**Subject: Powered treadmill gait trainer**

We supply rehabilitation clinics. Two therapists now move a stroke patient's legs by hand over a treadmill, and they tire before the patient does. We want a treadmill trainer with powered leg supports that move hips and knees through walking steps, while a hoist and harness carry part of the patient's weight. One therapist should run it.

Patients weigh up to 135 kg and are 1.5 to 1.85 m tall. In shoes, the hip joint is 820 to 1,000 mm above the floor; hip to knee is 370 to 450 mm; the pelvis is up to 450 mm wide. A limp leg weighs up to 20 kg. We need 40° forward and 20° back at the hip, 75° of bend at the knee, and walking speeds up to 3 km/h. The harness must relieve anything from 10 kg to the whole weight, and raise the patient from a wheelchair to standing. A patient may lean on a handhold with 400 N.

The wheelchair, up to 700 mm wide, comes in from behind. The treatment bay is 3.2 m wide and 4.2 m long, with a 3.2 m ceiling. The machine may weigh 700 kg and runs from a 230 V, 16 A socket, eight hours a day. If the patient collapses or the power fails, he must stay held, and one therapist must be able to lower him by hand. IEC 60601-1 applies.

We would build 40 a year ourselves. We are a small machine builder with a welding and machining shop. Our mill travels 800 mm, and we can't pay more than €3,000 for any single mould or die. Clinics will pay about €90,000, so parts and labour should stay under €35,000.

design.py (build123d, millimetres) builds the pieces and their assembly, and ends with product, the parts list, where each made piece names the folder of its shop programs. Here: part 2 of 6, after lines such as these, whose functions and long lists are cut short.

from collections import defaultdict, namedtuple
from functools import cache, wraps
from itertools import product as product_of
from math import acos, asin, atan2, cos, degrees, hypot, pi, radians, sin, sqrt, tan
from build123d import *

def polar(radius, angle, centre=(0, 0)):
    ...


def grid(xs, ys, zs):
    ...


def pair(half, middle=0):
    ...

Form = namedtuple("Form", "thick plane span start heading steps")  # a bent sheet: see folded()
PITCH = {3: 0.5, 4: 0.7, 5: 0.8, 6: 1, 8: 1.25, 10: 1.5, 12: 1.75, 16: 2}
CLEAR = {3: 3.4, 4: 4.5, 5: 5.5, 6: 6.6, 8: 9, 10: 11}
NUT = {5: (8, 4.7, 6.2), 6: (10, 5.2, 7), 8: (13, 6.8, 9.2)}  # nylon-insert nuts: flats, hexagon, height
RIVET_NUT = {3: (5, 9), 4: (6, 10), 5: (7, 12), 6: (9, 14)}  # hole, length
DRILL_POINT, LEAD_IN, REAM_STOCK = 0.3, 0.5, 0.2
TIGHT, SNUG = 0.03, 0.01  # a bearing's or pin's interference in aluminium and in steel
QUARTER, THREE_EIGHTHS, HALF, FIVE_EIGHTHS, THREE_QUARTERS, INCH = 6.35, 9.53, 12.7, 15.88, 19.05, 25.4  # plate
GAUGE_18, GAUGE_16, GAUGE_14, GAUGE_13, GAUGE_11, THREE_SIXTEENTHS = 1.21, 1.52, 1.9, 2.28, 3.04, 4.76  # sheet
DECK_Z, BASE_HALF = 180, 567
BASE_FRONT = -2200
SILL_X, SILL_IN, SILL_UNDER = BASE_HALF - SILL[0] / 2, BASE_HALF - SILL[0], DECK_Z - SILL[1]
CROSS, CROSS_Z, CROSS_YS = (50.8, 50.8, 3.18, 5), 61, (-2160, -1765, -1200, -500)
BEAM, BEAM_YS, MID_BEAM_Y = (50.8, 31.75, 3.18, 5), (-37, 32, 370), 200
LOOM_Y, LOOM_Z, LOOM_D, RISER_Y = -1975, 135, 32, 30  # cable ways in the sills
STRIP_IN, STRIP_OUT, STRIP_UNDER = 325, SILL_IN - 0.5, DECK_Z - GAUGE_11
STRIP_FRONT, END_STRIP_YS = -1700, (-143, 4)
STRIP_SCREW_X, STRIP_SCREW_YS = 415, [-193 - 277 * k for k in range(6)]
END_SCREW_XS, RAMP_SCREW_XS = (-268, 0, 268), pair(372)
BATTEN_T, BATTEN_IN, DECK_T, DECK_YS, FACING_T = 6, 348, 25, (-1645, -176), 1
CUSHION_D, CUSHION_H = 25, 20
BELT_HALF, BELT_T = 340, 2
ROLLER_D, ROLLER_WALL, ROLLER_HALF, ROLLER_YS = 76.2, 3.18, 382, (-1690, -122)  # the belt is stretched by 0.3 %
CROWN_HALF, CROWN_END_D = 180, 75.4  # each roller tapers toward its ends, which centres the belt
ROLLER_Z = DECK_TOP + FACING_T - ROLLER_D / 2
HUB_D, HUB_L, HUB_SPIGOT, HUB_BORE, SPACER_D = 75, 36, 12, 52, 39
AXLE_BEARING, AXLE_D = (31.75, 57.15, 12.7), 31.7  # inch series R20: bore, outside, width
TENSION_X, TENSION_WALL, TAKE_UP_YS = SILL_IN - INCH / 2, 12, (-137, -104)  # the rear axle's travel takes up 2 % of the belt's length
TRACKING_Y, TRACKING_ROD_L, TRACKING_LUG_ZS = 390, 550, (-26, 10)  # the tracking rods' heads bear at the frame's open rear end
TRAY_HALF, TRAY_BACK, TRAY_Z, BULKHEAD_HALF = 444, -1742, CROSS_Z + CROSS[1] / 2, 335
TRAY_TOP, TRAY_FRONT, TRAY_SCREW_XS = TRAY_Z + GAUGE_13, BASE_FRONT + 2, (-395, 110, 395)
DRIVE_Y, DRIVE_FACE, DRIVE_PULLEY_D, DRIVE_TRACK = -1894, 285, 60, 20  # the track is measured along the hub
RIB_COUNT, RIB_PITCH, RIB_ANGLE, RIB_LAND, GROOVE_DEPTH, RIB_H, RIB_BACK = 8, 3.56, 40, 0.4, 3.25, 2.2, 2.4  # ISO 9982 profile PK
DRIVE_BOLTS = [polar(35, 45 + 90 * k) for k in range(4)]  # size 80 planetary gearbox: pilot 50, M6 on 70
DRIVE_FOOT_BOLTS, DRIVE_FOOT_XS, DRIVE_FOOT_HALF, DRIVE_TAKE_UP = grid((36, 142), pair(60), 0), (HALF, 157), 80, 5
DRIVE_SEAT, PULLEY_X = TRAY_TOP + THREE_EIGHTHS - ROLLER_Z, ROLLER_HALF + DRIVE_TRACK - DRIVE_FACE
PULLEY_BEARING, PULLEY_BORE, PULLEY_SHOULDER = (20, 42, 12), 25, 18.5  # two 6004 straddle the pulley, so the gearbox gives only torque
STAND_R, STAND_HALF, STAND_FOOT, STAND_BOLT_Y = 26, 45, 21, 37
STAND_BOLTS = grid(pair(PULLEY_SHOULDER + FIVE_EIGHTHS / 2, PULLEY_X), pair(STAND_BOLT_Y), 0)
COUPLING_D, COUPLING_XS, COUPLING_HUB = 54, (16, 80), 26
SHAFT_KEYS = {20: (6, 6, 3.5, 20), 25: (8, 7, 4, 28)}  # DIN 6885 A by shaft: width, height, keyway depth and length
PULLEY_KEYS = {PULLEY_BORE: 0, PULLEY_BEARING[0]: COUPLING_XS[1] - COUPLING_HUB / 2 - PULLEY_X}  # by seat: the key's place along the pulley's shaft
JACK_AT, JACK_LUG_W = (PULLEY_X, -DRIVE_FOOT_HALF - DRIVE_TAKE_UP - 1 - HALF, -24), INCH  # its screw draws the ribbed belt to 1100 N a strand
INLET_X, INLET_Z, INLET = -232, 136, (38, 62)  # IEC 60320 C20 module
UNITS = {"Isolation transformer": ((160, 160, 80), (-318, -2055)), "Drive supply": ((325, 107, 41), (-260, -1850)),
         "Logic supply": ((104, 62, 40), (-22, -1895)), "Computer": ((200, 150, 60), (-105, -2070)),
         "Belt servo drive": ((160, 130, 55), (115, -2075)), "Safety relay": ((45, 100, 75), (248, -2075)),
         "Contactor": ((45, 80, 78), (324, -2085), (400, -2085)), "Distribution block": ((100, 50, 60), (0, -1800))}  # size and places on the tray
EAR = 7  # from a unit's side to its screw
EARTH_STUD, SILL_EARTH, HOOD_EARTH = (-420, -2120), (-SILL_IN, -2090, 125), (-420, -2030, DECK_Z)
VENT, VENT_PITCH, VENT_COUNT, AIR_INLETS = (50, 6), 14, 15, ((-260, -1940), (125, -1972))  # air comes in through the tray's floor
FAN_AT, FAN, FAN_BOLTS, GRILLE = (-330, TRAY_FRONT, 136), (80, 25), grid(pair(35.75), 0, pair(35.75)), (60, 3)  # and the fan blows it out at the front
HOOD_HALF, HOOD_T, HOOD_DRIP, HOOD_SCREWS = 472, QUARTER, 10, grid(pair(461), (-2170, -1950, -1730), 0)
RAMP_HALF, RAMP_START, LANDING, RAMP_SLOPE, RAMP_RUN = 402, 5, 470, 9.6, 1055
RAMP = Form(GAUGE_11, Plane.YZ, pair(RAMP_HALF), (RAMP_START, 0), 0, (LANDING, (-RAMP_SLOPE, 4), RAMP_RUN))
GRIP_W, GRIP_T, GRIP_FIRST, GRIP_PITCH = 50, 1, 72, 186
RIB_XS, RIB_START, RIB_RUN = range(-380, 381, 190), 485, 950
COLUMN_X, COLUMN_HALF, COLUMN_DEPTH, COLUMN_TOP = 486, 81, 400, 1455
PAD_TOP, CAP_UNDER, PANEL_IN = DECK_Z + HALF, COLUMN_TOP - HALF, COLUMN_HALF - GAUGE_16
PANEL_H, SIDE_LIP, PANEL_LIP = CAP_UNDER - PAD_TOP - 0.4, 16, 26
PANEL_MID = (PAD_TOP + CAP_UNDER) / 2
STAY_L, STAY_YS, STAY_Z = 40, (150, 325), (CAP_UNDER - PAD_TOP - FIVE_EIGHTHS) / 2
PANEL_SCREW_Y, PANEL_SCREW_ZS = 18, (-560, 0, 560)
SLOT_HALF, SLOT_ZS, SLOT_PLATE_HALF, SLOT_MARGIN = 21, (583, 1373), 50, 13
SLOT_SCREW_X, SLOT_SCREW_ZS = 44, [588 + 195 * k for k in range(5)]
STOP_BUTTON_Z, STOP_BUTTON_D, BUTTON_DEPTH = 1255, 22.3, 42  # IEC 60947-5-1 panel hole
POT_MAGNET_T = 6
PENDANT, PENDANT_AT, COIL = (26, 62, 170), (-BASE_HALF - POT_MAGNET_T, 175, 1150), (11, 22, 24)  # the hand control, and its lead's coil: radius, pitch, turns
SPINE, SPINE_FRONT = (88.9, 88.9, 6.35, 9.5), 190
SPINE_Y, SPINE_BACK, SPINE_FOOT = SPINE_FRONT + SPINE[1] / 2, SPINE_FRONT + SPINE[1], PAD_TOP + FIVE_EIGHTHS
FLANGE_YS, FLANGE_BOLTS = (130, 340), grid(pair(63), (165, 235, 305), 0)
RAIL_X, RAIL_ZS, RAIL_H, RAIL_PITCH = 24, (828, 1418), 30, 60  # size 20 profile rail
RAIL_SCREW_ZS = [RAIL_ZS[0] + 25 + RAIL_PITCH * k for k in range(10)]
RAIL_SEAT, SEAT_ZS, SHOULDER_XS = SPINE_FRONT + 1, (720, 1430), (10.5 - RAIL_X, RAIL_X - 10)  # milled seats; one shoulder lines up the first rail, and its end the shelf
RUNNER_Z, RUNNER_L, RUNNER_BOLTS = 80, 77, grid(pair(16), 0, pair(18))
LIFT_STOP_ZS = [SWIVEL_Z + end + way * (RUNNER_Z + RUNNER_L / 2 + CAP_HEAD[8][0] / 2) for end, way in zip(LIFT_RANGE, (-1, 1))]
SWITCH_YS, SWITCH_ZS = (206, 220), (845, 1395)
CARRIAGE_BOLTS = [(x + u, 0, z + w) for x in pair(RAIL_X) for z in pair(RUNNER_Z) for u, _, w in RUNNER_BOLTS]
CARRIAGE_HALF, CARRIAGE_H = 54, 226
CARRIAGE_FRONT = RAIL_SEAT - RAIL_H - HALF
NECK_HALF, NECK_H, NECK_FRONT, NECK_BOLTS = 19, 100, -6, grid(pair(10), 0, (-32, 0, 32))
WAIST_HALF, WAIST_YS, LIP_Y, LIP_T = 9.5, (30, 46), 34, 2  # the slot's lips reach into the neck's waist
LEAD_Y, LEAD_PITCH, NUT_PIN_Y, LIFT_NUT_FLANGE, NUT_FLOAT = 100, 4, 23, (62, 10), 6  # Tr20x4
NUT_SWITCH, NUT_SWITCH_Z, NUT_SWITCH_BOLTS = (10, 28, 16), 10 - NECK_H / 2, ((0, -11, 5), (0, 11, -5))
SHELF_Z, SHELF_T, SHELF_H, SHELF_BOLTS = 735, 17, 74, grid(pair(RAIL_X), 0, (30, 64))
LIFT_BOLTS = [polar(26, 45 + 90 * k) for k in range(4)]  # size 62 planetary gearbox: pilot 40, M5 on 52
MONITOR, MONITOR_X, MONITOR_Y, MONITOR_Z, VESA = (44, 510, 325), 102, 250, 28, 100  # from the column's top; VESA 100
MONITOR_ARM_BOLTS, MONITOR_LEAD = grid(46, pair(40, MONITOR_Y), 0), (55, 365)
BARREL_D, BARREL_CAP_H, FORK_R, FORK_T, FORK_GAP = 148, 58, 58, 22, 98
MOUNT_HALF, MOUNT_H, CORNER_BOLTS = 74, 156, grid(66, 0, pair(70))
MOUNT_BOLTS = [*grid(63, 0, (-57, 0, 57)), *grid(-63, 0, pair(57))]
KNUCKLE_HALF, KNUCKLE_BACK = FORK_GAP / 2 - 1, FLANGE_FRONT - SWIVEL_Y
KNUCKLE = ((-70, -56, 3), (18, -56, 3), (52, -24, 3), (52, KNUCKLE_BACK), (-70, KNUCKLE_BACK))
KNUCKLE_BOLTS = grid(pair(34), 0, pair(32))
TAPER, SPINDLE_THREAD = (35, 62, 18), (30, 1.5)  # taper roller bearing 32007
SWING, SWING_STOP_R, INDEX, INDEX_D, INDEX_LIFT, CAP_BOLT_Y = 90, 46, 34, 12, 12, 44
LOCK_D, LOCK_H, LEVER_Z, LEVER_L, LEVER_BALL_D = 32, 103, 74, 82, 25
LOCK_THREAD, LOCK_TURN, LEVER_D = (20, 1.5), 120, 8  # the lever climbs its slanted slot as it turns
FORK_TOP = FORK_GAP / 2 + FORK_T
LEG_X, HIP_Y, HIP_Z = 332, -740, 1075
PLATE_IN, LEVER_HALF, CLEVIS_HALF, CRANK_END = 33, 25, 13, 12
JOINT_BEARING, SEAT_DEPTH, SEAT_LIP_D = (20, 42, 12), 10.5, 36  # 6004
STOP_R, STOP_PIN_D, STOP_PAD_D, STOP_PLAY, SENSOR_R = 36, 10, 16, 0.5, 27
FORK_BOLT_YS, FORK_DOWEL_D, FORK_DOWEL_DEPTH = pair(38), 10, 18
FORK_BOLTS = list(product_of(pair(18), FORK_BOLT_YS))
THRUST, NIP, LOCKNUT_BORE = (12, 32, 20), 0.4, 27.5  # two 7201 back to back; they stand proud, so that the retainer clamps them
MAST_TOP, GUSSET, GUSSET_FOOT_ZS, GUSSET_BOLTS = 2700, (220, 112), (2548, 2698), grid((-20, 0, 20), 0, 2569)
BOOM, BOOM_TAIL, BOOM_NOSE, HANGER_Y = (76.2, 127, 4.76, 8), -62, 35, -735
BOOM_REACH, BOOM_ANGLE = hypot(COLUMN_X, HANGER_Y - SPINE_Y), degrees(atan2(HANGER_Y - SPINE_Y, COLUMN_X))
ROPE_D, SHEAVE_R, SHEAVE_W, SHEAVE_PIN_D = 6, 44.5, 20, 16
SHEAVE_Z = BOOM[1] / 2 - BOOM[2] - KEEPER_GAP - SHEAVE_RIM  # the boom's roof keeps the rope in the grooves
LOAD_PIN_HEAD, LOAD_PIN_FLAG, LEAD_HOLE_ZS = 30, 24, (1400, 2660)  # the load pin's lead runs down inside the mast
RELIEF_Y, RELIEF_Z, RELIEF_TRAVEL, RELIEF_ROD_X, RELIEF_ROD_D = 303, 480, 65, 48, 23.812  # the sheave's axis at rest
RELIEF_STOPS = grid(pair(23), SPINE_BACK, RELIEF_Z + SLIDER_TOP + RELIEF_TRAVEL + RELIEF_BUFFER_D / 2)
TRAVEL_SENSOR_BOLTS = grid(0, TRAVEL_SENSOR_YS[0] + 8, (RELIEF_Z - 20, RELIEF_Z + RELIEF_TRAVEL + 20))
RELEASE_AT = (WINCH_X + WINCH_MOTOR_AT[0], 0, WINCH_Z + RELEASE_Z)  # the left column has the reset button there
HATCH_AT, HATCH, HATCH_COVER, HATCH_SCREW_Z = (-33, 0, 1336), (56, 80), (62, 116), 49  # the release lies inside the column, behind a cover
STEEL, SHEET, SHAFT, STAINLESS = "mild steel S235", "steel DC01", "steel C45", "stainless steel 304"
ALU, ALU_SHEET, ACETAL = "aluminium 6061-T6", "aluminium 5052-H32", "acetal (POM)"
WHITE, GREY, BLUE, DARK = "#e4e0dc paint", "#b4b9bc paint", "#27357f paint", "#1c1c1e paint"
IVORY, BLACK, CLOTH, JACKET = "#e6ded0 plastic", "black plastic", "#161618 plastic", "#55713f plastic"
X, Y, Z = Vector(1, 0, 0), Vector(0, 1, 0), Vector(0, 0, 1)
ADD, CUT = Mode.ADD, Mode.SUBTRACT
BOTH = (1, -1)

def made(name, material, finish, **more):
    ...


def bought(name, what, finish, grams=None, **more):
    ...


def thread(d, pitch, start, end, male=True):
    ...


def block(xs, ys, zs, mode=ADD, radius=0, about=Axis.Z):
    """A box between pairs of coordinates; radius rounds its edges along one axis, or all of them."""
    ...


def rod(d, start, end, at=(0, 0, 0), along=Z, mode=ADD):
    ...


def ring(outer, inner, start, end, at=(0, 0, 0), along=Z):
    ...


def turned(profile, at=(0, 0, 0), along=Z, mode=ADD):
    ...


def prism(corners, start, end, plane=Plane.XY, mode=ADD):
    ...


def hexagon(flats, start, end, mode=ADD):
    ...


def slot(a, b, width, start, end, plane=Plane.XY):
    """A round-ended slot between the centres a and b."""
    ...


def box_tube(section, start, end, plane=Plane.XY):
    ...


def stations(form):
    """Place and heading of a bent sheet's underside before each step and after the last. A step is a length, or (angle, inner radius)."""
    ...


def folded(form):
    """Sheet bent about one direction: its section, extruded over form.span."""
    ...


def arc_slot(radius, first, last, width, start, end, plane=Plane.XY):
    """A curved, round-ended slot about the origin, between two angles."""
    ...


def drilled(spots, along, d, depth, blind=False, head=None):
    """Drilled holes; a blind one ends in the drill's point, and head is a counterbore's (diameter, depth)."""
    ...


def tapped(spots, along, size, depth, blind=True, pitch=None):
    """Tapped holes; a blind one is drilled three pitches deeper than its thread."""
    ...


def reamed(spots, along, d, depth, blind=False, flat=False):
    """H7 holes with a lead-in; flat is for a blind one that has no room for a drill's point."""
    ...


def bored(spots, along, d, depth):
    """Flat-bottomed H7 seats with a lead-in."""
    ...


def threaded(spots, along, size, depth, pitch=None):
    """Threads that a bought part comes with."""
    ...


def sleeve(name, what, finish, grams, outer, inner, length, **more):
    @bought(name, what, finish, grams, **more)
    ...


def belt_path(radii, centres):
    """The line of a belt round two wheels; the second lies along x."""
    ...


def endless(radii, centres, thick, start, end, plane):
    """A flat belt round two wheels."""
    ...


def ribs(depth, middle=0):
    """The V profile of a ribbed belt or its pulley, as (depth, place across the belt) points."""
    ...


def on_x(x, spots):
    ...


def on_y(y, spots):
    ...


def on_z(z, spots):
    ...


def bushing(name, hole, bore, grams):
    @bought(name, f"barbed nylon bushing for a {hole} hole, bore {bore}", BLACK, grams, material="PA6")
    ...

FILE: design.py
make_loom_bushing, make_lead_bushing, make_rope_fairlead = bushing("Loom bushing", LOOM_D, 29, 2), bushing("Lead bushing", 20, 17, 1), bushing("Rope fairlead", 20, 10, 3)


@made("Axle bracket", STEEL, WHITE)  # the front axle is screwed hard against its wall; the rear one slides on its seat
def make_axle_bracket():
    half, toe = AXLE_D / 2, TAKE_UP_YS[0] - TAKE_UP_YS[1] - 8
    back = half + TENSION_WALL
    with BuildPart() as p:
        prism(((toe, -half - 14), (back, -half - 14), (back, 13), (half, 13), (half, -half), (toe, -half)), *pair(INCH / 2), Plane.YZ)
        drilled([(0, back, 0)], -Y, CLEAR[8], TENSION_WALL)
    return p.part


@made("Tracking lug", STEEL, WHITE)
def make_tracking_lug():
    with BuildPart() as p:
        block(pair(INCH / 2), (-HALF, 0), TRACKING_LUG_ZS)
        drilled([(0, 0, 0)], -Y, CLEAR[8], HALF)
    return p.part


@bought("Tracking rod", f"ROD M8x{TRACKING_ROD_L}", "stainless steel")
def make_tracking_rod():
    with BuildPart() as p:
        turned([(0, -TRACKING_ROD_L), (6.8, -TRACKING_ROD_L), (8, 0.6 - TRACKING_ROD_L), (8, 0), (0, 0)])
    return p.part


@bought("Tracking nut", "ISO4032 M8", "stainless steel")  # welded on as the rod's head
def make_tracking_nut():
    flats, high, _ = NUT[8]
    with BuildPart() as p:
        hexagon(flats, 0, high)
        turned([(8, 0), (flats, 0), (flats + 2.5, 1), (flats + 2.5, high - 1), (flats, high), (8, high)], mode=Mode.INTERSECT)
    return p.part


@bought("Deck cushion", "rubber buffer 25 x 20, M6 stud and M6 socket", "black rubber", 25, threads=[thread(6, 1, (0, 0, 0), (0, 0, -9))])
def make_deck_cushion():
    with BuildPart() as p:
        rod(CUSHION_D, 0, CUSHION_H)
        rod(6, -9, 0)
        threaded([(0, 0, CUSHION_H)], -Z, 6, 9)
    return p.part


@made("Deck board", "plywood", "plywood")
def make_deck_board():
    with BuildPart() as p:
        block(pair(STRIP_OUT - 2), DECK_YS, (0, DECK_T))
        drilled(grid(pair(STRIP_SCREW_X), STRIP_SCREW_YS, DECK_T), -Z, 8, DECK_T)
    return p.part


@made("Deck facing", "phenolic laminate", "#3a2a20 plastic")  # the belt slides on it, bare and waxed
def make_deck_facing():
    with BuildPart() as p:
        block(pair(BATTEN_IN - 2), DECK_YS, (0, FACING_T))
    return p.part


@made("Batten", "plywood", "plywood")
def make_batten():
    with BuildPart() as p:
        block((BATTEN_IN - STRIP_SCREW_X, STRIP_OUT - 2 - STRIP_SCREW_X), DECK_YS, pair(BATTEN_T / 2))
        drilled(grid(0, STRIP_SCREW_YS, BATTEN_T / 2), -Z, 8, BATTEN_T)
    return p.part


@made("Side strip", ALU_SHEET, GREY)
def make_side_strip():
    inner, outer = STRIP_IN - STRIP_SCREW_X, STRIP_OUT - STRIP_SCREW_X
    with BuildPart() as p:
        prism(((inner, STRIP_FRONT), (outer, STRIP_FRONT), (outer, -1), (outer - 4, -1), (inner, END_STRIP_YS[0] - 1)), *pair(GAUGE_11 / 2))
        drilled(grid(0, STRIP_SCREW_YS, GAUGE_11 / 2), -Z, 7.5, GAUGE_11)
    return p.part


@made("End strip", "structural steel S355", GREY)
def make_end_strip():
    (front, back), half = END_STRIP_YS, STRIP_OUT - 4
    with BuildPart() as p:
        prism(((-STRIP_IN, front), (STRIP_IN, front), (half, -0.2), (RAMP_HALF, -0.2), (RAMP_HALF, back), (-RAMP_HALF, back), (-RAMP_HALF, -0.2), (-half, -0.2)), 0, GAUGE_11)
        drilled(grid(END_SCREW_XS, BEAM_YS[0], GAUGE_11), -Z, 7.5, GAUGE_11)
    return p.part


@made("Roller tube", STEEL, "zinc steel")
def make_roller_tube():
    end = [(ROLLER_D, CROWN_HALF), (CROWN_END_D, ROLLER_HALF), (ROLLER_D - 2 * ROLLER_WALL, ROLLER_HALF)]
    with BuildPart() as p:
        turned([*end, *((d, -z) for d, z in end[::-1])])
    return p.part


def roller_hub(grooves=()):
    spigot, seat = ROLLER_D - 2 * ROLLER_WALL - 0.2, HUB_L - AXLE_BEARING[2]
    with BuildPart() as p:
        turned([(HUB_BORE, -HUB_SPIGOT), (spigot - 2, -HUB_SPIGOT), (spigot, 1 - HUB_SPIGOT), (spigot, 0), (HUB_D, 0), *((HUB_D - 2 * low, z) for low, z in grooves),
                (HUB_D, HUB_L - 1), (HUB_D - 2, HUB_L), (AXLE_BEARING[1] + 1, HUB_L), (AXLE_BEARING[1] - SNUG, HUB_L - LEAD_IN), (AXLE_BEARING[1] - SNUG, seat), (HUB_BORE, seat)])
    return p.part


@made("Roller hub", STEEL, "zinc steel")
def make_roller_hub():
    return roller_hub()


@made("Drive hub", STEEL, "zinc steel")
def make_drive_hub():
    return roller_hub(ribs(GROOVE_DEPTH, DRIVE_TRACK))


@made("Roller axle", SHAFT, "steel")  # it stands still, so its bearings slide on
def make_roller_axle():
    with BuildPart() as p:
        rod(AXLE_D, *pair(SILL_IN - 1))
        tapped(grid(0, AXLE_D / 2, pair(TENSION_X)), -Y, 8, AXLE_D, blind=False)
    return p.part


@made("Axle spacer", STEEL, "zinc steel")
def make_axle_spacer():
    with BuildPart() as p:
        ring(SPACER_D, AXLE_BEARING[0] + 0.3, 0, GAUGE_13)
    return p.part


@bought("Running belt", "endless two-ply treadmill belt 680 x 3365", "black rubber", 5400, material="rubber")
def make_running_belt():
    with BuildPart() as p:
        endless((ROLLER_D / 2,) * 2, ROLLER_YS[1] - ROLLER_YS[0], BELT_T, *pair(BELT_HALF), Plane.YZ)
    return p.part


@bought("Ribbed belt", "ribbed belt 8 PK 620", "black rubber", 100, material="rubber")
def make_ribbed_belt():
    half, path = RIB_COUNT * RIB_PITCH / 2, Plane.YZ * Wire(belt_path((DRIVE_PULLEY_D / 2, HUB_D / 2), ROLLER_YS[0] - DRIVE_Y))
    start = path.vertices().sort_by(Axis.Y)[0].center()
    section = [(-RIB_BACK, -half), (0, -half), *ribs(RIB_H), (0, half), (-RIB_BACK, half)]
    with BuildPart() as p:
        sweep(Face(Wire.make_polygon([start - start.normalized() * low + X * across for low, across in section])), path)
    return p.part


BELT_MOTOR = "servo gear motor 230 V 750 W with encoder, output 23 N m at 300 rpm"


@bought("Belt motor", BELT_MOTOR, DARK, 5100)
def make_belt_motor():
    with BuildPart() as p:
        turned([(0, -90), (80, -90), (80, 0), (50, 0), (50, 3), (20.1, 3), (20.1, -30), (0, -30)], along=X)
        block((-205, -90), pair(40), pair(40), radius=9, about=Axis.X)
        rod(66, -238, -205, along=X)
        block((-200, -170), (-54, -40), pair(11))  # keyed socket
        threaded(on_x(0, DRIVE_BOLTS), -X, 6, 12)
    return p.part


@bought("Belt motor shaft", BELT_MOTOR, "steel", 180)
def make_belt_motor_shaft():
    with BuildPart() as p:
        rod(20, -29.9, 42, along=X)
        block((16, 41), pair(3), (0, 12.5))  # DIN 6885 key
    return p.part


def key_top(d):
    _, high, deep, _ = SHAFT_KEYS[d]
    return d / 2 - deep + high


def hub_keyway(d, xs):
    block(xs, pair(SHAFT_KEYS[d][0] / 2), (0, key_top(d) + 0.3), CUT)


@cache
def parallel_key(d):
    wide, high, _, long = SHAFT_KEYS[d]

    @bought(f"Parallel key {wide}x{high}x{long}", f"parallel key DIN 6885 A {wide} x {high} x {long}", "steel", material=SHAFT)
    def make_parallel_key():
        with BuildPart() as p:
            with BuildSketch():
                SlotOverall(long, wide)
            extrude(amount=-high)
        return p.part
    return make_parallel_key


@bought("Motor pulley", "ribbed pulley 8 PK 60 bore 25 with keyway", "blackened steel", 530)
def make_motor_pulley():
    half = (RIB_COUNT + 1) * RIB_PITCH / 2
    with BuildPart() as p:
        turned([(PULLEY_BORE, -half), *((DRIVE_PULLEY_D - 2 * low, x) for low, x in ((0, -half), *ribs(GROOVE_DEPTH), (0, half))), (PULLEY_BORE, half)], along=X)
        hub_keyway(PULLEY_BORE, pair(half))
        threaded([(0, 0, DRIVE_PULLEY_D / 2)], -Z, 6, DRIVE_PULLEY_D / 2 - key_top(PULLEY_BORE))
    return p.part


COUPLING_SCREW_XS = COUPLING_XS[0] + COUPLING_HUB / 2, COUPLING_XS[1] - COUPLING_HUB / 2


@bought("Jaw coupling", "jaw coupling L095 with polyester spider, 63 N m, bores 20 with keyways", "blackened steel", 720)
def make_jaw_coupling():  # its jaws and spider are drawn as one ring
    (first, last), bore = COUPLING_XS, PULLEY_BEARING[0]
    with BuildPart() as p:
        ring(COUPLING_D - 2, bore, first, last, along=X)
        for x in COUPLING_SCREW_XS:
            ring(COUPLING_D, bore, *pair(COUPLING_HUB / 2, x), along=X)
        hub_keyway(bore, COUPLING_XS)
        threaded(grid(COUPLING_SCREW_XS, 0, COUPLING_D / 2), -Z, 6, COUPLING_D / 2 - key_top(bore))
    return p.part


@made("Pulley shaft", SHAFT, "steel")
def make_pulley_shaft():
    d, first, last = PULLEY_BEARING[0], COUPLING_XS[1] - COUPLING_HUB - PULLEY_X, PULLEY_SHOULDER + PULLEY_BEARING[2] + 1
    shoulder = [(PULLEY_BORE, PULLEY_SHOULDER - LEAD_IN), (PULLEY_BORE - 2 * LEAD_IN, PULLEY_SHOULDER), (d, PULLEY_SHOULDER)]
    with BuildPart() as p:
        turned([(0, first), (d - 1.6, first), (d, first + 0.8), *((size, -x) for size, x in shoulder[::-1]), *shoulder, (d, last - 0.8), (d - 1.6, last), (0, last)], along=X)
        for seat, x in PULLEY_KEYS.items():
            wide, _, deep, long = SHAFT_KEYS[seat]
            slot(*((end, 0) for end in pair((long - wide) / 2, x)), wide, seat / 2 - deep, seat)
    return p.part


@made("Bearing stand", ALU, "aluminium")
def make_bearing_stand():
    shelf = DRIVE_SEAT + STAND_FOOT
    flank = [(STAND_HALF, DRIVE_SEAT), (STAND_HALF, shelf), (STAND_R, shelf, 4), (STAND_R, STAND_R, STAND_R - 2)]
    with BuildPart() as p:
        prism([*flank, *((-y, *rest) for y, *rest in flank[::-1])], 0, FIVE_EIGHTHS, Plane.YZ)
        rod(SEAT_LIP_D, 0, FIVE_EIGHTHS, along=X, mode=CUT)
        bored([(0, 0, 0)], X, PULLEY_BEARING[1], PULLEY_BEARING[2])
        drilled(grid(FIVE_EIGHTHS / 2, pair(STAND_BOLT_Y), DRIVE_SEAT), Z, CLEAR[8], STAND_FOOT)
    return p.part


@made("Motor upright", STEEL, DARK)
def make_motor_upright():
    low, half = TRAY_TOP - ROLLER_Z, 66
    with BuildPart() as p:
        prism(((-half, low), (half, low), (half, -10, 8), (42, 40, 8), (-42, 40, 8), (-half, -10, 8)), 0, HALF, Plane.YZ)
        rod(50.3, 0, HALF, along=X, mode=CUT)
        drilled(on_x(HALF, DRIVE_BOLTS), -X, CLEAR[6], HALF, head=(11, 6.5))
    return p.part


@made("Motor base", STEEL, DARK)
def make_motor_base():
    with BuildPart() as p:
        block(DRIVE_FOOT_XS, pair(DRIVE_FOOT_HALF), (0, THREE_EIGHTHS), radius=5)
        for x, y, _ in DRIVE_FOOT_BOLTS:
            slot((x, y - DRIVE_TAKE_UP), (x, y + DRIVE_TAKE_UP), 10, 0, THREE_EIGHTHS)
        tapped(on_z(THREE_EIGHTHS, STAND_BOLTS), -Z, 8, THREE_EIGHTHS, blind=False)
    return p.part


@made("Jack block", STEEL, DARK)
def make_jack_block():
    with BuildPart() as p:
        block(pair(JACK_LUG_W / 2), (0, HALF), (DRIVE_SEAT - JACK_AT[2], 12))
        tapped([(0, 0, 0)], Y, 8, HALF, blind=False)
    return p.part


@made("Nut plate", STEEL, WHITE)  # welded into the frame under the tray; it takes the ribbed belt's pull
def make_nut_plate():
    with BuildPart() as p:
        block((DRIVE_FOOT_XS[0], SILL_IN - DRIVE_FACE), (JACK_AT[1] - 10, CROSS_YS[1] - CROSS[0] / 2 - DRIVE_Y), (-THREE_EIGHTHS, 0))
        tapped(DRIVE_FOOT_BOLTS, -Z, 8, THREE_EIGHTHS, blind=False)
    return p.part


@made("Jack lug", STEEL, WHITE)
def make_jack_lug():
    with BuildPart() as p:
        block(pair(JACK_LUG_W / 2), (0, HALF), (TRAY_Z - ROLLER_Z - JACK_AT[2], 12))
        drilled([(0, 0, 0)], Y, CLEAR[10], HALF)
    return p.part


TRAY_WALL = DECK_Z - TRAY_Z - 2 * GAUGE_13  # both walls bear the hood
TRAY = Form(GAUGE_13, Plane.YZ, pair(TRAY_HALF), (TRAY_FRONT, DECK_Z - TRAY_Z), -90, (TRAY_WALL, (90, GAUGE_13), TRAY_BACK - TRAY_FRONT - 4 * GAUGE_13, (90, GAUGE_13), TRAY_WALL))
UNIT_EARS = [spot for size, *places in UNITS.values() for x, y in places for spot in grid(pair(size[0] / 2 + EAR, x), y, 0)]


@made("Electrical tray", SHEET, "zinc steel")
def make_electrical_tray():
    fan = Vector(FAN_AT) - Z * TRAY_Z
    with BuildPart() as p:
        folded(TRAY)
        for way in BOTH:
            block((way * BULKHEAD_HALF, way * TRAY_HALF), (TRAY_BACK - 9, TRAY_BACK), (0, DECK_Z), CUT)
        with BuildSketch(), Locations(*AIR_INLETS), GridLocations(VENT_PITCH, 0, VENT_COUNT, 1):
            SlotOverall(*VENT, rotation=90)
        extrude(amount=GAUGE_13, mode=CUT)
        with BuildSketch(Plane(fan, x_dir=X, z_dir=Y)), GridLocations(0, 2 * GRILLE[1], 1, 11):
            SlotOverall(*GRILLE)
        extrude(amount=GAUGE_13, mode=CUT)
        block(pair(INLET[0] / 2, INLET_X), pair(5, TRAY_FRONT), pair(INLET[1] / 2, INLET_Z - TRAY_Z), CUT)
        block(pair(JACK_LUG_W / 2 + 5, DRIVE_FACE + JACK_AT[0]), pair(HALF / 2 + 5, DRIVE_Y + JACK_AT[1] + HALF / 2), (0, GAUGE_13), CUT, 3)
        drilled([fan + spot for spot in FAN_BOLTS], Y, CLEAR[4], GAUGE_13)
        drilled(grid(TRAY_SCREW_XS, CROSS_YS[:2], GAUGE_13), -Z, 6.6, GAUGE_13)
        drilled([(x + DRIVE_FACE, y + DRIVE_Y, GAUGE_13) for x, y, _ in DRIVE_FOOT_BOLTS], -Z, CLEAR[10], GAUGE_13)
        drilled(on_z(GAUGE_13, UNIT_EARS), -Z, RIVET_NUT[5][0], GAUGE_13)
        drilled([(*EARTH_STUD, GAUGE_13)], -Z, CLEAR[5], GAUGE_13)
    return p.part


@bought("Fan", "fan 80 x 25, 24 V 3 W, with M4 inserts and lead", BLACK, 90)
def make_fan():
    side, thick = FAN
    with BuildPart() as p:
        block(pair(side / 2), (0, thick), pair(side / 2), radius=4, about=Axis.Y)
        rod(side - 4, 0, thick, along=Y, mode=CUT)
        rod(32, 2, thick, along=Y)
        for xs, zs in ((pair(side / 2), pair(2)), (pair(2), pair(side / 2))):
            block(xs, (thick - 3, thick), zs)
        add([Rot(0, 360 * k / 7, 0) * Pos(25, 11, 0) * Rot(40, 0, 0) * Box(21, 1.2, 20, mode=Mode.PRIVATE) for k in range(7)])
        threaded(FAN_BOLTS, Y, 4, 10)
    return p.part


@cache
def earth_stud(length):
    @bought(f"Earth stud M5x{length}", f"earth stud M5 x {length} with toothed collar, ring lugs, nut and lock washer", "brass", 6, threads=[thread(5, PITCH[5], (0, 0, 0), (0, 0, -length))])
    def make_earth_stud():
        with BuildPart() as p:
            rod(5, -length, 14)
            rod(11, 0, 3)
            hexagon(8, 3, 8)
        return p.part
    return make_earth_stud


def tray_unit(name, what, finish, grams):
    @bought(name, what, finish, grams)
    def make_tray_unit():
        wide, deep, high = UNITS[name][0]
        with BuildPart() as p:
            block(pair(wide / 2), pair(deep / 2), (0, high), radius=70 if "toroidal" in what else 3)
            block(pair(wide / 2 + 2 * EAR), pair(15), (0, 2), radius=3)
            block(pair(min(wide / 2 - 4, 40)), (deep / 2 - 12, deep / 2), (high - 10, high), CUT)  # terminals
            drilled(grid(pair(wide / 2 + EAR), 0, 2), -Z, CLEAR[5], 2)
        return p.part
    return make_tray_unit

tray_units = [tray_unit("Isolation transformer", "toroidal medical isolation transformer 230 V 1000 VA with thermal fuse", BLACK, 8200),
              tray_unit("Drive supply", "enclosed medical power supply, 2 MOPP, 230 V to 48 V 63 A 3000 W, with brake chopper", "aluminium", 2800),
              tray_unit("Logic supply", "enclosed medical power supply, 2 MOPP, 230 V to 24 V 6.5 A 150 W", "aluminium", 480),
              tray_unit("Computer", "fanless industrial computer 24 V 40 W with CAN and display port", DARK, 1900),
              tray_unit("Belt servo drive", "enclosed servo drive 230 V 750 W, CANopen, safe torque off", DARK, 1100),
              tray_unit("Safety relay", "two-channel safety relay 24 V with monitored reset and feedback loop", "yellow plastic", 300),
              tray_unit("Contactor", "safety contactor 48 V 63 A with mirror contact, coil 24 V", "grey plastic", 600),
              tray_unit("Distribution block", "covered terminal block with five fused 48 V ways, 2 x 40 A, 25 A and 2 x 10 A, and signal terminals", "grey plastic", 220)]


@bought("Mains inlet", "IEC 60320 C20 snap-in inlet with two-pole switch, fuses and medical filter, 250 V 16 A", BLACK, 150)
def make_mains_inlet():
    with BuildPart() as p:
        block(pair(INLET[0] / 2), (0, 38), pair(INLET[1] / 2))
        block(pair(INLET[0] / 2 + 2), (-3, 0), pair(INLET[1] / 2 + 2))
        block(pair(14.5), (-3, 14), (-24, -3), CUT)
        block(pair(10), (-7, -3), (10, 24))
        for way in BOTH:
            edge = way * INLET[0] / 2
            prism(((edge, GAUGE_13), (edge + way * 0.6, GAUGE_13), (edge, 12))[::way], *pair(8))
            block((edge - way * 1.2, edge - way * 2.6), (0, 22), pair(INLET[1] / 2), CUT)
    return p.part


@made("Hood", ALU_SHEET, GREY)  # it bears a step, and is closed against spills
def make_hood():
    with BuildPart() as p:
        block(pair(HOOD_HALF), (BASE_FRONT - HOOD_DRIP, STRIP_FRONT), (0, HOOD_T), radius=6)
        drilled(on_z(HOOD_T, HOOD_SCREWS), -Z, 6.6, HOOD_T)
        tapped(on_z(0, [HOOD_EARTH]), Z, 5, HOOD_T, blind=False)
    return p.part


@made("Ramp", STEEL, WHITE)
def make_ramp():
    with BuildPart() as p:
        folded(RAMP)
        drilled(grid(RAMP_SCREW_XS, BEAM_YS[1:], GAUGE_11), -Z, 7.5, GAUGE_11)
    return p.part


@made("Ramp rib", STEEL, WHITE)
def make_ramp_rib():
    brow, fall = stations(RAMP)[2][0], tan(radians(RAMP_SLOPE))
    high = STRIP_UNDER + brow.Y - (RIB_START - brow.X) * fall
    with BuildPart() as p:
        prism(((0, 0), (RIB_RUN, 0), (RIB_RUN, high - RIB_RUN * fall), (0, high)), *pair(GAUGE_11 / 2), Plane.YZ)
    return p.part


@made("Grip strip", "rubber", "black rubber")
def make_grip_strip():
    with BuildPart() as p:
        block(pair(RAMP_HALF - 2), pair(GRIP_W / 2), (0, GRIP_T), radius=2)
    return p.part


# ---------------------------------------------------------------- columns, lifts and swivels

def column_plate():
    block(pair(COLUMN_HALF), (0, COLUMN_DEPTH), (0, HALF), radius=3)


@made("Column pad", STEEL, WHITE)
def make_column_pad():
    with BuildPart() as p:
        column_plate()
        rod(LOOM_D, 0, HALF, (0, RISER_Y, 0), mode=CUT)
        tapped(on_z(HALF, FLANGE_BOLTS), -Z, 10, HALF, blind=False)
    return p.part


@made("Mast cap plate", STEEL, WHITE)
def make_mast_cap_plate():
    with BuildPart() as p:
        column_plate()
        rod(50, 0, HALF, (0, SPINE_Y, 0), mode=CUT)
        tapped(on_z(HALF, FLANGE_BOLTS), -Z, 10, HALF, blind=False)
    return p.part


@made("Monitor cap plate", STEEL, WHITE)
def make_monitor_cap_plate():
    with BuildPart() as p:
        column_plate()
        rod(20, 0, HALF, (*MONITOR_LEAD, 0), mode=CUT)
        tapped(on_z(HALF, MONITOR_ARM_BOLTS), -Z, 6, HALF, blind=False)
    return p.part


@made("Spine flange", STEEL, WHITE)
def make_spine_flange():
    with BuildPart() as p:
        block(pair(PANEL_IN), FLANGE_YS, (0, FIVE_EIGHTHS), radius=4)
        rod(50, 0, FIVE_EIGHTHS, (0, SPINE_Y, 0), mode=CUT)
        drilled(on_z(FIVE_EIGHTHS, FLANGE_BOLTS), -Z, CLEAR[10], FIVE_EIGHTHS)
        for way in BOTH:
            tapped(grid(way * PANEL_IN, STAY_YS, FIVE_EIGHTHS / 2), X * -way, 5, 10)
    return p.part


@made("Spine", STEEL, DARK)
def make_spine():
    half, wall, seat = SPINE[0] / 2, SPINE[2], RAIL_SEAT - SPINE_Y
    with BuildPart() as p:
        box_tube(SPINE, SPINE_FOOT, CAP_UNDER)
        for way, x in zip((-1, 1), SHOULDER_XS):
            block((x, way * SPINE[0]), (-half - 1, seat), SEAT_ZS, CUT, 9, Axis.Y)
        block(pair(half), (-half, seat), (SEAT_ZS[0], SHELF_Z + SHELF_H), CUT)
        slot((0, RELIEF_Z - 48), (0, RELIEF_Z + RELIEF_TRAVEL + 48), SHEAVE_W + 4, -half, wall - half, Plane.XZ)
        tapped(grid(pair(RAIL_X), seat, RAIL_SCREW_ZS), Y, 5, wall, blind=False)
        tapped([(x, seat, z + SHELF_Z) for x, _, z in SHELF_BOLTS], Y, 6, wall, blind=False)
        tapped(grid(0, -half, LIFT_STOP_ZS), Y, 8, wall, blind=False)
        tapped(on_y(half, RELIEF_STOPS), -Y, 8, wall, blind=False)
        tapped([(half, y - SPINE_Y, z) for _, y, z in TRAVEL_SENSOR_BOLTS], -X, 4, wall, blind=False)
        drilled([(-half, 0, LEAD_HOLE_ZS[0])], X, 20, wall)
        tapped(grid(half, [y - SPINE_Y for y in SWITCH_YS], SWITCH_ZS), -X, 4, wall, blind=False)
    return p.part


@made("Panel stay", STEEL, DARK)
def make_panel_stay():
    with BuildPart() as p:
        block((PANEL_IN - STAY_L, PANEL_IN), pair(FIVE_EIGHTHS / 2), pair(FIVE_EIGHTHS / 2))
        tapped([(PANEL_IN, 0, 0)], -X, 5, 10)
    return p.part


@made("Lift shelf", ALU, "aluminium")
def make_lift_shelf():
    back = RAIL_SEAT - LEAD_Y
    with BuildPart() as p:
        prism(((-35, -38, 10), (35, -38, 10), (35, back), (-35, back)), 0, SHELF_T)
        block(pair(35), (back - SHELF_T, back), (0, SHELF_H))
        bored([(0, 0, 0)], Z, 40, SHELF_T)
        drilled(on_z(0, LIFT_BOLTS), Z, CLEAR[5], SHELF_T)
        drilled(on_y(back, SHELF_BOLTS), -Y, CLEAR[6], SHELF_T)
    return p.part


def channel(thick, web, lip):
    return Form(thick, Plane.XY, pair(PANEL_H / 2), (-web / 2, lip), -90, (lip - 2 * thick, (90, thick), web - 4 * thick, (90, thick), lip - 2 * thick))


SIDE_PANEL, END_PANEL = channel(GAUGE_16, COLUMN_DEPTH, SIDE_LIP), channel(GAUGE_14, 2 * PANEL_IN, PANEL_LIP)


@made("Side panel", SHEET, WHITE)
def make_side_panel():
    middle = COLUMN_DEPTH / 2
    with BuildPart() as p:
        folded(SIDE_PANEL)
        drilled(grid([y - middle for y in STAY_YS], 0, pair(STAY_Z)), Y, 6.6, GAUGE_16)
        drilled(grid(pair(middle - PANEL_SCREW_Y), 0, PANEL_SCREW_ZS), Y, 5.5, GAUGE_16)
    return p.part


def end_panel():
    folded(END_PANEL)
    for way in BOTH:
        drilled(grid(way * PANEL_IN, PANEL_SCREW_Y - GAUGE_16, PANEL_SCREW_ZS), X * -way, RIVET_NUT[4][0], GAUGE_14)


@made("Front panel", SHEET, WHITE)
def make_front_panel():
    with BuildPart() as p:
        end_panel()
        block(pair(SLOT_HALF + 1), pair(5), [z - PANEL_MID for z in SLOT_ZS], CUT, 3, Axis.Y)
        drilled(grid(pair(SLOT_SCREW_X), 0, [z - PANEL_MID for z in SLOT_SCREW_ZS]), Y, RIVET_NUT[3][0], GAUGE_14)
    return p.part


@made("Back panel", SHEET, WHITE)
def make_back_panel():
    with BuildPart() as p:
        end_panel()
        drilled([(0, 0, STOP_BUTTON_Z - PANEL_MID), (-RELEASE_AT[0], 0, RELEASE_AT[2] - PANEL_MID)], Y, STOP_BUTTON_D, GAUGE_14)
    return p.part


@made("Winch back panel", SHEET, WHITE)
def make_winch_back_panel():
    x, z = -HATCH_AT[0], HATCH_AT[2] - PANEL_MID
    with BuildPart() as p:
        end_panel()
        block(pair(HATCH[0] / 2, x), pair(5), pair(HATCH[1] / 2, z), CUT, 6, Axis.Y)
        drilled([(0, 0, STOP_BUTTON_Z - PANEL_MID)], Y, STOP_BUTTON_D, GAUGE_14)
        drilled(grid(x, 0, pair(HATCH_SCREW_Z, z)), Y, RIVET_NUT[4][0], GAUGE_14)
    return p.part


@made("Slot plate", SHEET, WHITE)
def make_slot_plate():
    end, seam = (SLOT_ZS[1] - SLOT_ZS[0]) / 2, 0.3
    far = end + SLOT_MARGIN
    with BuildPart() as p:
        prism(((seam, -far), (SLOT_PLATE_HALF, -far, 4), (SLOT_PLATE_HALF, far, 4), (seam, far), (seam, end), (SLOT_HALF, end, 3), (SLOT_HALF, -end, 3), (seam, -end)),
              0, GAUGE_18, Plane.XZ)
        drilled(grid(SLOT_SCREW_X, 0, [z - sum(SLOT_ZS) / 2 for z in SLOT_SCREW_ZS]), -Y, 3.6, GAUGE_18)
    return p.part


LIP_FOOT, LIP_WEB = GAUGE_16 + GAUGE_14, SLOT_HALF
SLOT_LIP = Form(LIP_T, Plane.XY, pair((SLOT_ZS[1] - SLOT_ZS[0]) / 2 + SLOT_MARGIN), (WAIST_HALF + 0.3, LIP_Y), 0,
                (LIP_WEB - LIP_T - WAIST_HALF - 0.3, (-90, LIP_T), LIP_Y - LIP_FOOT - 3 * LIP_T, (90, LIP_T), SLOT_SCREW_X - 5 - LIP_WEB - 2 * LIP_T))


@made("Slot lip", "rubber EPDM", "black rubber")
def make_slot_lip():
    with BuildPart() as p:
        folded(SLOT_LIP)
    return p.part


STOP_BUTTON = "emergency stop button 22 mm, two NC contacts, 24 V, with ring nut"


def panel_button(name, what, finish, grams, head):
    @bought(name, what, finish, grams, threads=[thread(22, 1.5, (0, 0, 0), (0, 0, -BUTTON_DEPTH))])
    def make_panel_button():
        with BuildPart() as p:
            turned([(0, -BUTTON_DEPTH), (22, -BUTTON_DEPTH), (22, 0), *head])
        return p.part
    return make_panel_button


make_emergency_stop_button = panel_button("Emergency stop button", STOP_BUTTON, "red plastic", 60, [(44, 0), (44, 2), (26, 3), (26, 16), (40, 18), (40, 26), (28, 31), (0, 32)])
make_reset_button = panel_button("Reset button", "push button 22 mm, one NO contact, 24 V", "blue plastic", 35, [(29, 0), (28, 9), (23, 9), (23, 8), (0, 8)])


@bought("Hand control", "hand pendant 24 V with emergency stop (two NC contacts) and four keys", "grey plastic", 240)
def make_hand_control():
    thick, wide, high = PENDANT
    with BuildPart() as p:
        block((-thick, 0), pair(wide / 2), pair(high / 2), radius=12, about=Axis.X)
        turned([(0, thick), (22, thick), (22, thick + 10), (34, thick + 12), (34, thick + 18), (24, thick + 22), (0, thick + 22)], (0, 0, 52), -X)
        for spot in grid(0, pair(14), (-40, -5)):
            rod(18, thick, thick + 2, spot, -X)
        rod(10, -high / 2 - 18, 0, (-thick / 2, 0, 0))  # the lead's bend guard
        threaded([(0, 0, 0)], -X, 6, 10)
    return p.part


@bought("Pot magnet", "rubber-coated neodymium pot magnet 43 x 6 with M6 stud, 85 N", "black rubber", 40, material="steel", threads=[thread(6, 1, (0, 0, 0), (0, 0, -8))])
def make_pot_magnet():
    with BuildPart() as p:
        rod(43, 0, POT_MAGNET_T)
        rod(6, -8, 0)
    return p.part


@bought("Cable gland", "GLAND M16", BLACK)
def make_cable_gland():
    with BuildPart() as p:
        turned([(0, -8), (16, -8), (16, 3.5), (15.2, 3.5), (15.2, 5.5), (21.3, 5.5), (21.3, 19), (15.2, 25), (0, 25)])
        hexagon(19, 0, 3.5)
        rod(9, -8, 25, mode=CUT)
    return p.part


LIFT_GUIDE = "profile rail size 20, 590 long, with two blocks"


@bought("Lift rail", LIFT_GUIDE, "blackened steel", 1300)
def make_lift_rail():
    with BuildPart() as p:
        prism(rail_section(10, 17.5), *RAIL_ZS)
        drilled(grid(17.5, 0, RAIL_SCREW_ZS), -X, 6, 17.5, head=(9.5, 8.5))
    return p.part


def rail_section(half, high, play=0.0):
    flank = [(0, half + play), (0.35 * high, half + play), (0.5 * high, 0.8 * half + play), (0.65 * high, half + play), (high + play, half + play)]
    return [*((x, -y) for x, y in flank), *flank[::-1]]


@bought("Lift rail block", LIFT_GUIDE, "blackened steel", 300)
def make_lift_rail_block():
    with BuildPart() as p:
        block((4.6, RAIL_H), pair(22), pair(RUNNER_L / 2))
        prism(rail_section(10, 17.5, 0.04), *pair(RUNNER_L), mode=CUT)
        threaded([(RAIL_H, x, z) for x, _, z in RUNNER_BOLTS], -X, 5, 8.5)
    return p.part


@made("Carriage plate", ALU, DARK)
def make_carriage_plate():
    with BuildPart() as p:
        block(pair(CARRIAGE_HALF), (0, HALF), pair(CARRIAGE_H / 2), radius=6, about=Axis.Y)
        drilled(CARRIAGE_BOLTS, Y, CLEAR[5], HALF)
        drilled(NECK_BOLTS, Y, CLEAR[10], HALF)
    return p.part


@made("Carriage neck", ALU, DARK)
def make_carriage_neck():
    with BuildPart() as p:
        block(pair(NECK_HALF), (NECK_FRONT, CARRIAGE_FRONT), pair(NECK_H / 2))
        for way in BOTH:
            block((way * WAIST_HALF, way * NECK_HALF), WAIST_YS, pair(NECK_H / 2), CUT)
        drilled([(0, LEAD_Y, -NECK_H / 2)], Z, 23, NECK_H)
        tapped(grid(0, pair(NUT_PIN_Y, LEAD_Y), -NECK_H / 2), Z, 6, 14)
        tapped([(-NECK_HALF, LEAD_Y + y, NUT_SWITCH_Z + z) for _, y, z in NUT_SWITCH_BOLTS], X, 3, 8)
        tapped(on_y(NECK_FRONT, NECK_BOLTS), Y, 10, 24)
        tapped(on_y(CARRIAGE_FRONT, NECK_BOLTS), -Y, 10, 20)
    return p.part


LEAD_SCREW = "trapezoidal lead screw Tr20x4, self-locking, with flanged bronze nut"


@bought("Lift screw", LEAD_SCREW, "blackened steel", 980)
def make_lift_screw():
    with BuildPart() as p:
        turned([(0, 0), (14, 0), (14, 22), (19.9, 22), (19.9, 481), (17, 483), (0, 483)])
    return p.part


@bought("Lift nut", LEAD_SCREW, "bronze", 330)  # it floats, captive on two shoulder screws, and so lines itself up
def make_lift_nut():
    d, thick = LIFT_NUT_FLANGE
    with BuildPart() as p:
        turned([(20, -40), (30, -40), (30, -thick), (d, -thick), (d, 0), (20, 0)])
        drilled(grid(0, pair(NUT_PIN_Y), 0), -Z, CLEAR[8], thick)
    return p.part


@bought("Shoulder screw", "shoulder screw ISO 7379 8 x 16, M6, with nylon patch", "blackened steel", 13, threads=[thread(6, PITCH[6], (0, 0, 0), (0, 0, -11))])
def make_shoulder_screw():
    shank = LIFT_NUT_FLANGE[1] + NUT_FLOAT
    with BuildPart() as p:
        turned([(0, -11), (5, -11), (6, -10.5), (6, 0), (8, 0), (8, shank), (13, shank), (13, shank + 5), (12, shank + 5.5), (0, shank + 5.5)])
        hexagon(4, shank + 2.2, shank + 5.5, CUT)
    return p.part


@bought("Nut switch", "sealed plunger microswitch 24 V, closed while pressed", BLACK, 9)  # if a leg or arm lands on something, the nut sinks from the neck and this stops the lift
def make_nut_switch():  # its plunger is drawn pressed
    thick, long, high = NUT_SWITCH
    with BuildPart() as p:
        block((-thick, 0), pair(long / 2), pair(high / 2), radius=2, about=Axis.X)
        rod(4, -NECK_H / 2 - NUT_SWITCH_Z, 0, (-thick / 2, 0, 0))
        drilled(NUT_SWITCH_BOLTS, -X, CLEAR[3], thick)
    return p.part


make_lift_coupling = sleeve("Lift coupling", "rigid clamp coupling 14 x 14, 32 x 40", "blackened steel", 190, 32, 14, 40)
LIFT_MOTOR = "brushless servo gear motor 48 V 120 W with encoder and CANopen driver, planetary gearbox 20:1, 7 N m, thrust bearing 3 kN"


@bought("Lift motor", LIFT_MOTOR, DARK, 2300)
def make_lift_motor():
    with BuildPart() as p:
        turned([(0, -190), (56, -190), (56, -70), (62, -70), (62, 0), (40, 0), (40, 4), (14.1, 4), (14.1, -25), (0, -25)])
        rod(16, -202, -190)  # keyed socket
        threaded(on_z(0, LIFT_BOLTS), -Z, 5, 10)
    return p.part


@bought("Lift motor shaft", LIFT_MOTOR, "steel", 73)
def make_lift_motor_shaft():
    with BuildPart() as p:
        rod(14, -24.95, 36)
    return p.part


@bought("Limit sensor", "inductive limit sensor 24 V, block type, 5 mm", BLACK, 45)
def make_limit_sensor():
    with BuildPart() as p:
        block((0, 10), (SPINE_FRONT, SWITCH_YS[1] + 8), pair(9))
        block((3, 10), (SPINE_FRONT - RAIL_H + 3, SPINE_FRONT), pair(9))
        drilled(grid(10, SWITCH_YS, 0), -X, CLEAR[4], 10)
    return p.part


def mount_plate(thick):
    block(pair(MOUNT_HALF), (0, thick), pair(MOUNT_H / 2), radius=6, about=Axis.Y)


@made("Carriage face", ALU, BLUE)
def make_carriage_face():
    with BuildPart() as p:
        mount_plate(THREE_QUARTERS)
        drilled(NECK_BOLTS, Y, CLEAR[10], THREE_QUARTERS, head=(18, 10.5))
        tapped(MOUNT_BOLTS, Y, 8, THREE_QUARTERS, blind=False)
        tapped(CORNER_BOLTS, Y, 6, THREE_QUARTERS, blind=False)
    return p.part


@made("Swivel flange", ALU, BLUE)
def make_swivel_flange():
    with BuildPart() as p:
        mount_plate(FIVE_EIGHTHS)
        drilled(on_y(FIVE_EIGHTHS, KNUCKLE_BOLTS), -Y, CLEAR[8], FIVE_EIGHTHS, head=(15, 8.5))
        drilled(on_y(FIVE_EIGHTHS, MOUNT_BOLTS), -Y, CLEAR[8], FIVE_EIGHTHS)
        drilled(on_y(FIVE_EIGHTHS, CORNER_BOLTS), -Y, CLEAR[6], FIVE_EIGHTHS)
    return p.part


@made("Swivel block", ALU, BLUE)
def make_swivel_block():
    with BuildPart() as p:
        prism(KNUCKLE, *pair(KNUCKLE_HALF))
        rod(54, *pair(KNUCKLE_HALF), mode=CUT)
        for way in BOTH:
            bored([(0, 0, way * KNUCKLE_HALF)], Z * -way, TAPER[1] - TIGHT, TAPER[2] - 1)
            reamed(grid(-INDEX, pair(INDEX), way * KNUCKLE_HALF), Z * -way, INDEX_D, 12, blind=True)
        reamed([(*polar(SWING_STOP_R, SWING / 2), -KNUCKLE_HALF)], Z, 8, 15, blind=True)
        tapped(on_y(KNUCKLE_BACK, KNUCKLE_BOLTS), -Y, 8, 20)
    return p.part


@made("Fork plate", ALU, BLUE)
def make_fork_plate():
    root = LEG_X - COLUMN_X
    end = SWING / 2 - degrees(STOP_PLAY / SWING_STOP_R)
    with BuildPart() as p:
        prism(((root - PLATE_IN, -FORK_R, 4), (FORK_R, -FORK_R, FORK_R), (FORK_R, FORK_R, FORK_R), (root - PLATE_IN, FORK_R, 4)), 0, FORK_T)
        arc_slot(SWING_STOP_R, -end, end, 8 + 2 * STOP_PLAY, 0, FORK_T)
        bored([(0, 0, FORK_T)], -Z, TAPER[0] + 0.03, FORK_T)
        drilled([(root + x, y, FORK_T) for x, y in FORK_BOLTS], -Z, CLEAR[8], FORK_T, head=(15, 8.5))
        reamed(grid(root, FORK_BOLT_YS, FORK_T), -Z, FORK_DOWEL_D, FORK_T)
        tapped(grid(-INDEX, pair(INDEX), FORK_T), -Z, LOCK_THREAD[0], FORK_T, blind=False, pitch=LOCK_THREAD[1])
        tapped(grid(0, pair(CAP_BOLT_Y), FORK_T), -Z, 6, 12)
    return p.part


@made("Swivel spindle", SHAFT, "blackened steel", threads=[thread(*SPINDLE_THREAD, (0, 0, FORK_TOP), (0, 0, FORK_TOP + 11))])
def make_swivel_spindle():
    d, nose, top = TAPER[0] + SNUG, SPINDLE_THREAD[0], FORK_TOP + 11
    with BuildPart() as p:
        turned([(0, -FORK_TOP - 8), (46, -FORK_TOP - 8), (48, -FORK_TOP - 7), (48, -FORK_TOP), (d, -FORK_TOP), (d, FORK_TOP - 6), (d - 2, FORK_TOP - 5), (nose - 2.5, FORK_TOP - 5),
                (nose - 2.5, FORK_TOP - 1), (nose, FORK_TOP - 1), (nose, top - 1.2), (nose - 2.4, top), (0, top)])
        drilled(grid(pair(17.5), 0, -FORK_TOP - 8), Z, 5.2, 5, blind=True)  # for a pin spanner, while the nut is set
    return p.part


def locknut(name, what, size, pitch, outside, high, grams):
    @bought(name, what, "blackened steel", grams)
    def make_locknut():
        with BuildPart() as p:
            rod(outside, 0, high)
            with PolarLocations(outside / 2, 4):
                Box(4, 4, 2 * high, mode=CUT)
            threaded([(0, 0, 0)], Z, size, high, pitch)
        return p.part
    return make_locknut


make_spindle_locknut = locknut("Spindle locknut", "self-locking shaft nut KM6, M30x1.5", *SPINDLE_THREAD, 45, 7, 45)
make_stop_button_nut = locknut("Stop button nut", "ring nut M22x1.5", 22, 1.5, 32, 5, 14)


@bought("Screw locknut", "ISO4035 M12x1", "blackened steel")  # set with locking compound
def make_screw_locknut():
    with BuildPart() as p:
        hexagon(18, 0, 6)
        turned([(0, 0), (18, 0), (21, 1.2), (21, 4.8), (18, 6), (0, 6)], mode=Mode.INTERSECT)
        rod(THRUST[0], 0, 6, mode=CUT)
    return p.part


def barrel_cap():
    top = BARREL_CAP_H
    turned([(0, 14), (56, 14), (56, 0), (BARREL_D - 8, 0), (BARREL_D, 4), (BARREL_D, top - 22), (BARREL_D - 40, top), (0, top)])
    drilled(grid(0, pair(CAP_BOLT_Y), top), -Z, CLEAR[6], top, head=(11, 23))


def lock_cap(side):
    with BuildPart() as p:
        barrel_cap()
        drilled([(-side * INDEX, INDEX, 0)], Z, LOCK_D + 1, BARREL_CAP_H)
    return p.part


@made("Left barrel cap", ALU, BLUE)
def make_left_barrel_cap():
    return lock_cap(1)


@made("Right barrel cap", ALU, BLUE)
def make_right_barrel_cap():
    return lock_cap(-1)


@made("Lower barrel cap", ALU, BLUE)
def make_lower_barrel_cap():
    with BuildPart() as p:
        barrel_cap()
    return p.part


PLUNGER = "cam-action indexing plunger M20x1.5, sprung and hardened pin 12"


@bought("Swivel lock body", PLUNGER, "stainless steel", 560, threads=[thread(*LOCK_THREAD, (0, 0, 0), (0, 0, -20))])
def make_swivel_lock_body():
    inner, outer, rise, over = INDEX_D / 2 - 0.5, LOCK_D / 2 + 1, INDEX_LIFT / LOCK_TURN, 10
    with BuildPart() as p:
        turned([(INDEX_D, -20), (LOCK_THREAD[0], -20), (LOCK_THREAD[0], 0), (LOCK_D, 0), (LOCK_D, LOCK_H - 1), (LOCK_D - 2, LOCK_H), (INDEX_D, LOCK_H)])
        hexagon(14, LOCK_H - 8, LOCK_H, CUT)  # for the key that screws it in
        ramp = Rot(0, 0, 180 - over) * Edge.make_helix(360 * rise, (LOCK_TURN + 2 * over) * rise, outer, (0, 0, LEVER_Z - over * rise))
        section = Face(Wire.make_polygon([(*polar(r, 180 - over), LEVER_Z - over * rise + z * LEVER_D) for r, z in ((inner, -0.8), (outer, -0.55), (outer, 0.55), (inner, 0.8))]))
        sweep(section, ramp, is_frenet=True, mode=CUT)
        for angle in (0, LOCK_TURN):
            turned([(0, 0), (1.4 * LEVER_D, 0), (LEVER_D, outer - 3), (LEVER_D, outer), (0, outer)], (0, 0, LEVER_Z + angle * rise), Vector(polar(1, 180 + angle)), CUT)
    return p.part


@bought("Swivel lock pin", PLUNGER, "blackened steel", 100)
def make_swivel_lock_pin():
    d, tip = INDEX_D - 0.06, -FORK_T - INDEX_LIFT + 1
    with BuildPart() as p:
        turned([(0, tip), (d - 2, tip), (d, tip + 1), (d, LEVER_Z + 12), (0, LEVER_Z + 12)])
        threaded([(-d / 2, 0, LEVER_Z)], X, 6, d)
    return p.part


@bought("Swivel lock lever", "ball lever 25, stem 8 x 76 with M6 stud and nylon patch", "blackened steel", 40, threads=[thread(6, 1, (0, 0, 0), (0, 0, -10))])
def make_swivel_lock_lever():
    with BuildPart() as p:
        rod(6, -10, 0)
        rod(LEVER_D - 0.04, 0, LEVER_L - INDEX_D / 2)
        with Locations((0, 0, LEVER_L - INDEX_D / 2)):
            Sphere(LEVER_BALL_D / 2)
    return p.part


@bought("Monitor arm", "monitor arm with VESA 100 plate", "aluminium", 900)
def make_monitor_arm():
    with BuildPart() as p:
        block((14, 78), pair(52, MONITOR_Y), (0, 6), radius=14)
        block((16, 84), pair(24, MONITOR_Y), (6, 28), radius=10, about=Axis.Y)
        block((44, MONITOR_X - 3), pair(18, MONITOR_Y), (22, 46), radius=10, about=Axis.Y)
        block((MONITOR_X - 14, MONITOR_X), pair(20, MONITOR_Y), pair(22, MONITOR_Z))
        block((MONITOR_X - 3, MONITOR_X), pair(58, MONITOR_Y), pair(58, MONITOR_Z), radius=8, about=Axis.X)
        drilled(on_z(6, MONITOR_ARM_BOLTS), -Z, CLEAR[6], 6)
        drilled(grid(MONITOR_X, pair(VESA / 2, MONITOR_Y), pair(VESA / 2, MONITOR_Z)), -X, CLEAR[4], 3)
    return p.part


@bought("Monitor", "22 inch touch monitor 24 V 25 W, VESA 100", BLACK, 3800)
def make_monitor():
    thick, wide, high = MONITOR
    with BuildPart() as p:
        for x, share in ((0, 0.42), (10, 0.74), (thick - 16, 0.98)):
            with BuildSketch(Plane.YZ.offset(x)):
                RectangleRounded(wide * share, high * share, 12)
        loft()
        block((thick - 16, thick), pair(wide / 2), pair(high / 2), radius=8, about=Axis.X)
        block((thick - 2, thick), pair(wide / 2 - 18), pair(high / 2 - 20), CUT)
        threaded(grid(0, pair(VESA / 2), pair(VESA / 2)), X, 4, 9)
    return p.part


# ---------------------------------------------------------------- weight support

@made("Mast", STEEL, WHITE)
def make_mast():
    with BuildPart() as p:
        box_tube(SPINE, COLUMN_TOP + FIVE_EIGHTHS, MAST_TOP)
        tapped(on_y(-SPINE[1] / 2, GUSSET_BOLTS), Y, 8, SPINE[2], blind=False)  # a nut's height of thread; the gusset loads these screws in shear
        drilled([(-SPINE[0] / 2, 0, LEAD_HOLE_ZS[1])], X, 20, SPINE[2])
    return p.part


@made("Mast head", STEEL, WHITE)
def make_mast_head():
    with BuildPart() as p:
        block(pair(SPINE[0] / 2), pair(SPINE[1] / 2), (0, HALF), radius=SPINE[3])
        rod(30, 0, HALF, mode=CUT)
    return p.part


@made("Boom", STEEL, WHITE)
def make_boom():
    with BuildPart() as p:
        box_tube(BOOM, BOOM_TAIL, BOOM_REACH + BOOM_NOSE, Plane.YZ)
        drilled(grid((0, BOOM_REACH), 0, -BOOM[1] / 2), Z, 20, BOOM[2])
        drilled(grid((SHEAVE_R, BOOM_REACH - SHEAVE_R), BOOM[0] / 2, SHEAVE_Z), -Y, SHEAVE_PIN_D, BOOM[0])
        tapped([(SHEAVE_R, -BOOM[0] / 2, SHEAVE_Z - LOAD_PIN_FLAG)], Y, 5, BOOM[2], blind=False)
    return p.part


@made("Gusset shoe", STEEL, WHITE)
def make_gusset_shoe():
    with BuildPart() as p:
        block((-35, 42), (-HALF, 0), GUSSET_FOOT_ZS, radius=4, about=Axis.Y)
        drilled(GUSSET_BOLTS, -Y, CLEAR[8], HALF)
    return p.part


@made("Boom gusset", STEEL, WHITE)
def make_boom_gusset():
    turn, top = radians(-BOOM_ANGLE), -BOOM[1] / 2
    heel = (SPINE[1] / 2 + HALF + QUARTER / 2 * cos(turn)) / sin(turn)
    with BuildPart() as p:
        prism(((heel, top - GUSSET[1]), (heel + 8, top - GUSSET[1]), (heel + GUSSET[0], top - 8), (heel + GUSSET[0], top), (heel, top)), *pair(QUARTER / 2), Plane.XZ)
    return p.part
